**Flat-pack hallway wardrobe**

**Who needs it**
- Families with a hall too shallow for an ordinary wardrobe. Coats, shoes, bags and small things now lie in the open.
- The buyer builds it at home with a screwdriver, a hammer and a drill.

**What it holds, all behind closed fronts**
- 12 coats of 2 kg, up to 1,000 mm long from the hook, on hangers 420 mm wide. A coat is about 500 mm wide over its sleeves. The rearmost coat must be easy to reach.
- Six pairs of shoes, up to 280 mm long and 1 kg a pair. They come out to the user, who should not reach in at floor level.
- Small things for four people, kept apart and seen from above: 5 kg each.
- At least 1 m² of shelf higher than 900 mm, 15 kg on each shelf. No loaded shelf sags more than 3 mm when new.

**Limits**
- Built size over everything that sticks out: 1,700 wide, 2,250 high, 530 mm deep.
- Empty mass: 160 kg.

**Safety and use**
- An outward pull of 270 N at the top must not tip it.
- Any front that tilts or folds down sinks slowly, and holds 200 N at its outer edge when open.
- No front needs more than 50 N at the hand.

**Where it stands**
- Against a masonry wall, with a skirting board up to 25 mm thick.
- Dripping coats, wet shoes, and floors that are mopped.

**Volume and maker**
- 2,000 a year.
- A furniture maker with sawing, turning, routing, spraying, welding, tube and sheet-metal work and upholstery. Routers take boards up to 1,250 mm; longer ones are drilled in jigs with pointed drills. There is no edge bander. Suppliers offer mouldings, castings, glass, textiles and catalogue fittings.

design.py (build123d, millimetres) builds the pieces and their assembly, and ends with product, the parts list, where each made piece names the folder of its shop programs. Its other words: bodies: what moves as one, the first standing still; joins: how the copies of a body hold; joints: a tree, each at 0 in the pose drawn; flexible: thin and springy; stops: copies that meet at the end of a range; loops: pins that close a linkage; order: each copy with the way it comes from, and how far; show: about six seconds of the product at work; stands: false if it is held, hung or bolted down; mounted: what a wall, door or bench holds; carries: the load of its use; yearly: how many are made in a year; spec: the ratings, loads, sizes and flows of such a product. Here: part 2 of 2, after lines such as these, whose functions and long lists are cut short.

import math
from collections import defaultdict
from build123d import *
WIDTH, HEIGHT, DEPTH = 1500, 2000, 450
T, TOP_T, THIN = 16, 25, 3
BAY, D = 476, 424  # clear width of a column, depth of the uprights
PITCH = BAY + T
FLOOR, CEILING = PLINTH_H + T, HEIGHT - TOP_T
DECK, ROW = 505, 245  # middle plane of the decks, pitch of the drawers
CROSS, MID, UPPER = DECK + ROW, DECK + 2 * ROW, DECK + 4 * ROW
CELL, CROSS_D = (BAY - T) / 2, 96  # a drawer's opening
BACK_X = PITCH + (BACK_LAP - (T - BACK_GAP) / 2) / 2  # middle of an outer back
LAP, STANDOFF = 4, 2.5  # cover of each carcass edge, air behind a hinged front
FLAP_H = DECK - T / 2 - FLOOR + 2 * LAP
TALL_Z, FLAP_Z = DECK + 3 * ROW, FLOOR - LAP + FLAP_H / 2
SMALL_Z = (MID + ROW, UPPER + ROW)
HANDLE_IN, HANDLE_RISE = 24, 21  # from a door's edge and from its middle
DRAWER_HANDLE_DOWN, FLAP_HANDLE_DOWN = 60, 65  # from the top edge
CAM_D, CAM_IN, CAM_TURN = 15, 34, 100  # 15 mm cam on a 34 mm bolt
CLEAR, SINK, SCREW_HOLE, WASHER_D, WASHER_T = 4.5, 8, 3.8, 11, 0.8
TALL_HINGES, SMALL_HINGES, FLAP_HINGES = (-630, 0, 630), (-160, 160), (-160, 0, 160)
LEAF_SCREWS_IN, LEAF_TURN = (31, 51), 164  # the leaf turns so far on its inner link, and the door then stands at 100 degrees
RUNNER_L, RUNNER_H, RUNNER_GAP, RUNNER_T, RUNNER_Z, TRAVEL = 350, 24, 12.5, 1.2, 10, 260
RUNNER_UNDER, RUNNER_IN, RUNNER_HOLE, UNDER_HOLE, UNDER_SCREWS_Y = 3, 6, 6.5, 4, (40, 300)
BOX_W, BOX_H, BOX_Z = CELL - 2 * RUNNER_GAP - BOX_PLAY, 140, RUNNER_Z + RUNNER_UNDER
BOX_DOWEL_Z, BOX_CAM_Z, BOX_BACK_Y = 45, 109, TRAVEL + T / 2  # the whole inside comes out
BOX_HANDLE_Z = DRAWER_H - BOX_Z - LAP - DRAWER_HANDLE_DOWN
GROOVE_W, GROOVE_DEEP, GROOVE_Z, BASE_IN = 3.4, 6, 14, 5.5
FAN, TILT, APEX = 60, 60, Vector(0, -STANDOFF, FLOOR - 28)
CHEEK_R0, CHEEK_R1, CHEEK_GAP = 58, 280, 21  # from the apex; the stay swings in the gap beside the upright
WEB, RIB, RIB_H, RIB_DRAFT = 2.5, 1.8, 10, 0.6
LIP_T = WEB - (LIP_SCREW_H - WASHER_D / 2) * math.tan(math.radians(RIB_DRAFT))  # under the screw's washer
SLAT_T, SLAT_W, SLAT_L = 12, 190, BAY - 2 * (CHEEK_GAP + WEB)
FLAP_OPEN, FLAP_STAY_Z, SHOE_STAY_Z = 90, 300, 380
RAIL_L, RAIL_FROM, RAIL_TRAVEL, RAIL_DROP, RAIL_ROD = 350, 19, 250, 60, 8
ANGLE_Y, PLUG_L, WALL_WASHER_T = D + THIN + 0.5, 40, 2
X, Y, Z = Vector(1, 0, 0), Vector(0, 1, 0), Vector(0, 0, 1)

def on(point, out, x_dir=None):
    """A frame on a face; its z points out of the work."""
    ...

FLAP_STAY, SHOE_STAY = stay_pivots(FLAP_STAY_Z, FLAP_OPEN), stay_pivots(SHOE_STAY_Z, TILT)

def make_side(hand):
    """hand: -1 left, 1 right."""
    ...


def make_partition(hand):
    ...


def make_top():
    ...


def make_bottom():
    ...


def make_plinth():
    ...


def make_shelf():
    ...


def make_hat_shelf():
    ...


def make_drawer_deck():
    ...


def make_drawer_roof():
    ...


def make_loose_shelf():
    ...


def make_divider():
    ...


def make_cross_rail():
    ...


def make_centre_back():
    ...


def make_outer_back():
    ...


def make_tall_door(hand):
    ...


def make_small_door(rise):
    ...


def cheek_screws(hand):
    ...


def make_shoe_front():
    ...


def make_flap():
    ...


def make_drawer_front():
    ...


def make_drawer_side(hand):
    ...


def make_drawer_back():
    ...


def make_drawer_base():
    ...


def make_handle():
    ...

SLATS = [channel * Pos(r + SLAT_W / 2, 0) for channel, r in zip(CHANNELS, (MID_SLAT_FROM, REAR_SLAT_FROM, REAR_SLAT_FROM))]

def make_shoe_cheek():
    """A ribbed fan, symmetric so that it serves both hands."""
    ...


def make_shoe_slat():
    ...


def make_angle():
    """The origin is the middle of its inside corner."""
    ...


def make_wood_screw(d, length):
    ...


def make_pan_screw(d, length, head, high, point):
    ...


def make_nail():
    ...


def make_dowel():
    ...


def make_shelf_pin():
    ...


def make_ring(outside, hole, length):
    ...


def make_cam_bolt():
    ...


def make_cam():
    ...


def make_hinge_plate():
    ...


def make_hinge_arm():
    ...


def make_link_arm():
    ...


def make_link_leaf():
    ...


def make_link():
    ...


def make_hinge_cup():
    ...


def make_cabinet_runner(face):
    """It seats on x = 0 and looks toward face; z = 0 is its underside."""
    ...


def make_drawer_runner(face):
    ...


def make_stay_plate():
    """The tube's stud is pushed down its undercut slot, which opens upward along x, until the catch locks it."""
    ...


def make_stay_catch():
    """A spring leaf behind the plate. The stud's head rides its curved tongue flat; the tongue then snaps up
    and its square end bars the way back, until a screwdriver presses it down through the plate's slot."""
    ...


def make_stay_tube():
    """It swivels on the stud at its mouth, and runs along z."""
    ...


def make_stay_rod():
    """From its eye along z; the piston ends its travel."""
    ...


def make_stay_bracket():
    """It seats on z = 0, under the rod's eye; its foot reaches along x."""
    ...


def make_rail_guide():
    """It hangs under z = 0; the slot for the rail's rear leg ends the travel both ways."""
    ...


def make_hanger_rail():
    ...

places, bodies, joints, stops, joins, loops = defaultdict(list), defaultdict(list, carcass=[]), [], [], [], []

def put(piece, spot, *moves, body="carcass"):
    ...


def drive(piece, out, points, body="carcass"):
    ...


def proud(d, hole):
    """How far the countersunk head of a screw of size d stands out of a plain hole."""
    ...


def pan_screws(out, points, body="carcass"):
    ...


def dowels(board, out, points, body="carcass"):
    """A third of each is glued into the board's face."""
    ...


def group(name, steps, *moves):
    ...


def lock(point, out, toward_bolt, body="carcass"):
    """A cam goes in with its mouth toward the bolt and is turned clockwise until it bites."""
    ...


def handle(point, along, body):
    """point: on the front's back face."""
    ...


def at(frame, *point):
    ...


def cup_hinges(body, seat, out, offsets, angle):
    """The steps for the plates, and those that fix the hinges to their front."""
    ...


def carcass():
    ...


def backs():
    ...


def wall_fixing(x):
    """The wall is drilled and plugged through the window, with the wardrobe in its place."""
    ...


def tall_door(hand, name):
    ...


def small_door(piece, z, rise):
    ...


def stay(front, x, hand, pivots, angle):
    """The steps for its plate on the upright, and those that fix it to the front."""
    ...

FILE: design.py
def shoe_tray(x, body):
    """Each slat is screwed to both cheeks, and ties them together."""
    steps, frames = [], {hand: on(APEX + X * (x + hand * (BAY / 2 - CHEEK_GAP)), X * -hand, Z.rotate(Axis.X, -FAN / 2)) for hand in (-1, 1)}
    for hand, frame in frames.items():
        steps += [put("Shoe cheek", frame, Y * 30, body=body), *pan_screws(Y, [p + Vector(x, LIP_T - STANDOFF, FLAP_Z) for p in cheek_screws(hand)], body)]
    for slat in SLATS[:2]:
        spot = frames[-1] * slat * Pos(0, 0, WEB)
        steps += [put("Shoe slat", spot, Plane(spot).x_dir * CHEEK_R1, body=body),
                  drive("Slat screw", -X, [at(spot, 0, 0, -WEB)], body), drive("Slat screw", X, [at(spot, 0, 0, SLAT_L + WEB)], body)]
    return steps


def bottom_front(piece, x, body, angle, pivots):
    plates, on_door = cup_hinges(body, (x, 0, FLOOR), Z, FLAP_HINGES, angle)
    joints[-1]["holds_by"] = "hand"
    steps = [put(piece, Pos(x, -STANDOFF, FLAP_Z), body=body), *handle(Vector(x, -STANDOFF, FLAP_Z + FLAP_H / 2 - FLAP_HANDLE_DOWN), X, body), *on_door]
    steps += shoe_tray(x, body) if piece == "Shoe front" else []
    for hand in (-1, 1):
        on_upright, on_front = stay(body, x, hand, pivots, angle)
        plates, steps = plates + on_upright, steps + on_front
    return plates + group(body, steps, Z * 30, -Y * DEPTH)  # lowered, its hinges and stays snap into their plates


def drawer(x, level, body):
    o = Vector(x, 0, level + T / 2 + BOX_Z)
    sides = [o + X * hand * (BOX_W - T) / 2 for hand in (-1, 1)]
    steps = [put("Drawer back", Pos(o + Y * BOX_BACK_Y), body=body), put("Drawer base", Pos(o + Vector(0, -BASE_IN, GROOVE_Z)), -Y * 20, body=body)]
    for (hand, name), p in zip(HANDS, sides):
        outer = p + X * hand * T / 2
        steps += [put(name + " drawer side", Pos(p), X * hand * 20, body=body),
                  drive("Board screw", X * hand, [outer + Vector(0, BOX_BACK_Y, z) for z in (BOX_DOWEL_Z, BOX_CAM_Z)], body),
                  put(name + " drawer runner", Pos(outer + Vector(hand * RUNNER_GAP, 0, -RUNNER_UNDER)), -Z * 40, body=body),
                  drive("Fitting screw", -Z, [outer + Vector(-hand * RUNNER_IN, y, -RUNNER_T - proud(3.5, UNDER_HOLE)) for y in UNDER_SCREWS_Y], body)]
    front = [put("Drawer front", Pos(o), body=body), *handle(o + Z * BOX_HANDLE_Z, X, body),
             drive("Cam bolt", Y, [p + Z * BOX_CAM_Z for p in sides], body), dowels("Drawer front", Y, [p + Z * BOX_DOWEL_Z for p in sides], body)]
    steps += group(body + " front", front, -Y * 40)
    steps += [lock(p + Vector(-hand * T / 2, CAM_IN, BOX_CAM_Z), X * -hand, -Y, body) for hand, p in zip((-1, 1), sides)]
    joints.append({"name": body, "type": "slide", "on": "carcass", "moves": body, "at": o, "axis": -Y, "range": [0, TRAVEL]})
    return group(body, steps, -Y * 300, Z * 26, -Y * 70)


HANDS = ((-1, "Left"), (1, "Right"))
order = carcass() + backs() + wall_fixing(-BACK_X) + wall_fixing(BACK_X) + bottom_front("Flap", 0, "flap", FLAP_OPEN, FLAP_STAY)
for hand, name in HANDS:
    order += bottom_front("Shoe front", hand * PITCH, name.lower() + " shoe holder", TILT, SHOE_STAY)
for level, row in ((DECK, "lower"), (CROSS, "upper")):
    for hand, name in HANDS:
        order += drawer(hand * (CELL + T) / 2, level, f"{row} {name.lower()} drawer")
order += small_door("Lower door", SMALL_Z[0], HANDLE_RISE) + small_door("Upper door", SMALL_Z[1], -HANDLE_RISE)
order += tall_door(-1, "Left") + tall_door(1, "Right")


def placed(name, piece):
    return [place * piece for place in places[name]]


if __name__ == "__main__":
    assembly = Compound(children=[
        *placed("Left side", make_side(-1)),  # Left side
        *placed("Right side", make_side(1)),  # Right side
        *placed("Left partition", make_partition(-1)),  # Left partition
        *placed("Right partition", make_partition(1)),  # Right partition
        *placed("Top", make_top()),  # Top
        *placed("Bottom", make_bottom()),  # Bottom
        *placed("Plinth", make_plinth()),  # Plinth
        *placed("Shelf", make_shelf()),  # Shelf
        *placed("Hat shelf", make_hat_shelf()),  # Hat shelf
        *placed("Drawer deck", make_drawer_deck()),  # Drawer deck
        *placed("Drawer roof", make_drawer_roof()),  # Drawer roof
        *placed("Loose shelf", make_loose_shelf()),  # Loose shelf
        *placed("Divider", make_divider()),  # Divider
        *placed("Cross rail", make_cross_rail()),  # Cross rail
        *placed("Outer back", make_outer_back()),  # Outer back
        *placed("Centre back", make_centre_back()),  # Centre back
        *placed("Left door", make_tall_door(-1)),  # Left door
        *placed("Right door", make_tall_door(1)),  # Right door
        *placed("Lower door", make_small_door(HANDLE_RISE)),  # Lower door
        *placed("Upper door", make_small_door(-HANDLE_RISE)),  # Upper door
        *placed("Shoe front", make_shoe_front()),  # Shoe front
        *placed("Flap", make_flap()),  # Flap
        *placed("Drawer front", make_drawer_front()),  # Drawer front
        *placed("Left drawer side", make_drawer_side(-1)),  # Left drawer side
        *placed("Right drawer side", make_drawer_side(1)),  # Right drawer side
        *placed("Drawer back", make_drawer_back()),  # Drawer back
        *placed("Drawer base", make_drawer_base()),  # Drawer base
        *placed("Handle", make_handle()),  # Handle
        *placed("Shoe cheek", make_shoe_cheek()),  # Shoe cheek
        *placed("Shoe slat", make_shoe_slat()),  # Shoe slat
        *placed("Wall angle", make_angle()),  # Wall angle
        *placed("Stay plate", make_stay_plate()),  # Stay plate
        *placed("Stay catch", make_stay_catch()),  # Stay catch
        *placed("Stay tube", make_stay_tube()),  # Stay tube
        *placed("Stay rod", make_stay_rod()),  # Stay rod
        *placed("Stay bracket", make_stay_bracket()),  # Stay bracket
        *placed("Rail guide", make_rail_guide()),  # Rail guide
        *placed("Hanger rail", make_hanger_rail()),  # Hanger rail
        *placed("Hinge plate", make_hinge_plate()),  # Hinge plate
        *placed("Hinge arm", make_hinge_arm()),  # Hinge arm
        *placed("Hinge cup", make_hinge_cup()),  # Hinge cup
        *placed("Link hinge plate", make_hinge_plate()),  # Link hinge plate
        *placed("Link hinge arm", make_link_arm()),  # Link hinge arm
        *placed("Link hinge leaf", make_link_leaf()),  # Link hinge leaf
        *placed("Hinge link", make_link()),  # Hinge link
        *placed("Left cabinet runner", make_cabinet_runner(1)),  # Left cabinet runner
        *placed("Right cabinet runner", make_cabinet_runner(-1)),  # Right cabinet runner
        *placed("Left drawer runner", make_drawer_runner(1)),  # Left drawer runner
        *placed("Right drawer runner", make_drawer_runner(-1)),  # Right drawer runner
        *placed("Cam", make_cam()),  # Cam
        *placed("Cam bolt", make_cam_bolt()),  # Cam bolt
        *placed("Dowel", make_dowel()),  # Dowel
        *placed("Shelf pin", make_shelf_pin()),  # Shelf pin
        *placed("Wall plug", make_ring(8, 3.6, PLUG_L)),  # Wall plug
        *placed("Wall washer", make_ring(15, 5.3, WALL_WASHER_T)),  # Wall washer
        *placed("Washer", make_ring(WASHER_D, 3.7, WASHER_T)),  # Washer
        *placed("Nail", make_nail()),  # Nail
        *placed("Top screw", make_wood_screw(4, 50)),  # Top screw
        *placed("Board screw", make_wood_screw(4, 40)),  # Board screw
        *placed("Plate screw", make_wood_screw(3.5, 16)),  # Plate screw
        *placed("Fitting screw", make_wood_screw(3.5, 14)),  # Fitting screw
        *placed("Runner screw", make_wood_screw(4, 14)),  # Runner screw
        *placed("Pan screw", make_pan_screw(3.5, 16, 6.6, 2.9, 2.6)),  # Pan screw
        *placed("Slat screw", make_pan_screw(3.5, 25, 6.6, 2.9, 2.6)),  # Slat screw
        *placed("Wall screw", make_pan_screw(4.8, 50, 9.1, 4, 3.6)),  # Wall screw
        *placed("Handle screw", make_pan_screw(4, 25, 8, 3.1, 0.5)),  # Handle screw
    ])

DECOR = "#d67f35 wood"
BOARDS = ["Left side", "Right side", "Left partition", "Right partition", "Top", "Bottom", "Plinth", "Shelf", "Hat shelf", "Drawer deck", "Drawer roof",
          "Loose shelf", "Divider", "Cross rail", "Outer back", "Centre back", "Left door", "Right door", "Lower door", "Upper door",
          "Shoe front", "Flap", "Drawer front", "Left drawer side", "Right drawer side", "Drawer back", "Drawer base", "Shoe slat"]
MADE = {name: ("MDF", DECOR) for name in BOARDS} | {
    "Handle": ("ABS", "#c9c9d2 paint"), "Shoe cheek": ("PP", "white plastic"), "Wall angle": ("steel DC01", "zinc steel")}
ZINC, NICKEL = {"material": "mild steel", "finish": "zinc steel"}, {"material": "mild steel", "finish": "nickel-plated steel"}
HINGE = NICKEL | {"bought": "clip-on concealed cup hinge 35 mm, half overlay, with 3 mm plate, self-closing, 105 deg"}
LINK_HINGE = NICKEL | {"bought": "screw-on concealed hinge without cup, half overlay, with clip-on plate, self-closing, 100 deg, 10 kg on three"}
STAY = NICKEL | {"bought": "telescopic drop flap stay 325 with adjustable air brake and clip-in plate, flaps to 10 kg a pair, stop 600 N"}
RAIL = {"bought": "pull-out hanger rail 350, under-shelf, opens 250, 15 kg", "material": "mild steel", "finish": "chrome"}

product = {
    "name": "Hallway wardrobe with four doors, four drawers and three tilting fronts",
    "yearly": 2000,

    "pieces": {
        **{name: {"folder": name.lower().replace(" ", "_"), "material": material, "finish": finish} for name, (material, finish) in MADE.items()},
        "Hinge plate": HINGE | {"grams": 18},
        "Hinge arm": HINGE | {"grams": 34},
        "Hinge cup": HINGE | {"grams": 19},
        "Link hinge plate": LINK_HINGE | {"grams": 18},
        "Link hinge arm": LINK_HINGE | {"grams": 45},
        "Link hinge leaf": LINK_HINGE | {"grams": 35},
        "Hinge link": LINK_HINGE | {"grams": 5},
        "Stay plate": STAY | {"grams": 35},
        "Stay catch": STAY | {"material": "stainless spring steel 301", "finish": "stainless steel", "flexible": True, "grams": 8},
        "Stay tube": STAY | {"grams": 90},
        "Stay rod": STAY | {"grams": 55},
        "Stay bracket": STAY | {"grams": 35},
        "Rail guide": RAIL | {"grams": 260},
        "Hanger rail": RAIL | {"grams": 330},
        **{f"{name} {part} runner": {"bought": f"four-hole roller runner 350 for drawers, {name.lower()}, opens 260, 25 kg a pair", "material": "mild steel S235", "finish": "white coated", "grams": 160}
           for _, name in HANDS for part in ("cabinet", "drawer")},
        "Cam": {"bought": "cabinet cam fitting 15 x 12, board 16, for bolt 24 or 34, zinc", "material": "zinc", "finish": "zinc", "grams": 7.4},
        "Cam bolt": {"bought": "cam connector bolt 34, wood thread, 5 mm hole, for 15 mm cam", "material": "zinc steel", "finish": "zinc steel", "grams": 8.7,
                     "threads": [{"male": True, "d": 6.2, "pitch": -2.2, "from": [0, 0, 0], "to": [0, 0, -11]}]},
        "Dowel": {"bought": "wood dowel 8 x 30, beech, fluted", "material": "beech", "finish": "beech", "grams": 1},
        "Shelf pin": {"bought": "shelf support pin 5 x 16, steel, 15 kg", "material": "mild steel", "finish": "nickel", "grams": 2.7},
        "Wall plug": {"bought": "wall plug 8 x 40 for masonry, for 4.5 to 6 mm screws, nylon", "material": "pa6", "finish": "grey plastic", "grams": 1.2},
        "Wall washer": ZINC | {"bought": "thick washer DIN 7349 M5, 15 x 2, zinc steel", "grams": 2.4},
        "Washer": ZINC | {"bought": "large or penny washer ISO7093 M3.5, 11 x 0.8, zinc steel", "grams": 0.5},
        "Nail": {"bought": "nail 1.2 x 20, flat head 2.8, steel", "material": "mild steel wire", "finish": "bright steel", "grams": 0.2},
        "Top screw": {"bought": "WOOD 4x50"},
        "Board screw": {"bought": "WOOD 4x40"},
        "Plate screw": {"bought": "WOOD 3.5x16"},
        "Fitting screw": {"bought": "WOOD 3.5x14"},
        "Runner screw": {"bought": "WOOD 4x14"},
        "Pan screw": {"bought": "TAPPING 3.5x16"},
        "Slat screw": {"bought": "TAPPING 3.5x25"},
        "Wall screw": {"bought": "TAPPING 4.8x50"},
        "Handle screw": {"bought": "ISO7045 M4x25"},
    },
    "bodies": bodies,
    "joins": joins,
    "joints": joints,
    "stops": stops,
    "loops": loops,
    "order": order,
    "stands": False, "mounted": [f"Wall {part}-{k}" for part in ("angle", "screw") for k in (1, 2)],
    "carries": [{"on": [name], "newtons": newtons} for name, newtons in (
        ("Shelf-2", 150), ("Loose shelf-1", 150), ("Hanger rail-1", 120), ("Hanger rail-2", 120), ("Drawer base-1", 50), ("Shoe slat-1", 20))],
    "spec": {"size": [WIDTH, None, HEIGHT],
             "loads": [{"joint": "flap", "newtons": 200}, {"joint": "left shoe holder", "newtons": 200}, {"on": "Top-1", "newtons": 270, "way": [0, -1, 0]}]},
    "show": [{"move": {"left door": LEAF_TURN, "right door": LEAF_TURN, "upper door": 70, "lower door": 50}, "seconds": 1.5},
             {"move": {"left rail": RAIL_TRAVEL, "right rail": RAIL_TRAVEL, "upper left drawer": 140, "lower right drawer": TRAVEL}, "seconds": 1.2},
             {"move": {"left shoe holder": TILT, "right shoe holder": TILT, "flap": FLAP_OPEN}, "seconds": 1.5},
             {"move": {joint["name"]: 0 for joint in joints if joint["type"] == "slide" and joint["on"] == "carcass"}, "seconds": 1},
             {"move": {joint["name"]: 0 for joint in joints if joint["type"] == "hinge" and "range" in joint}, "seconds": 1.5}],
}
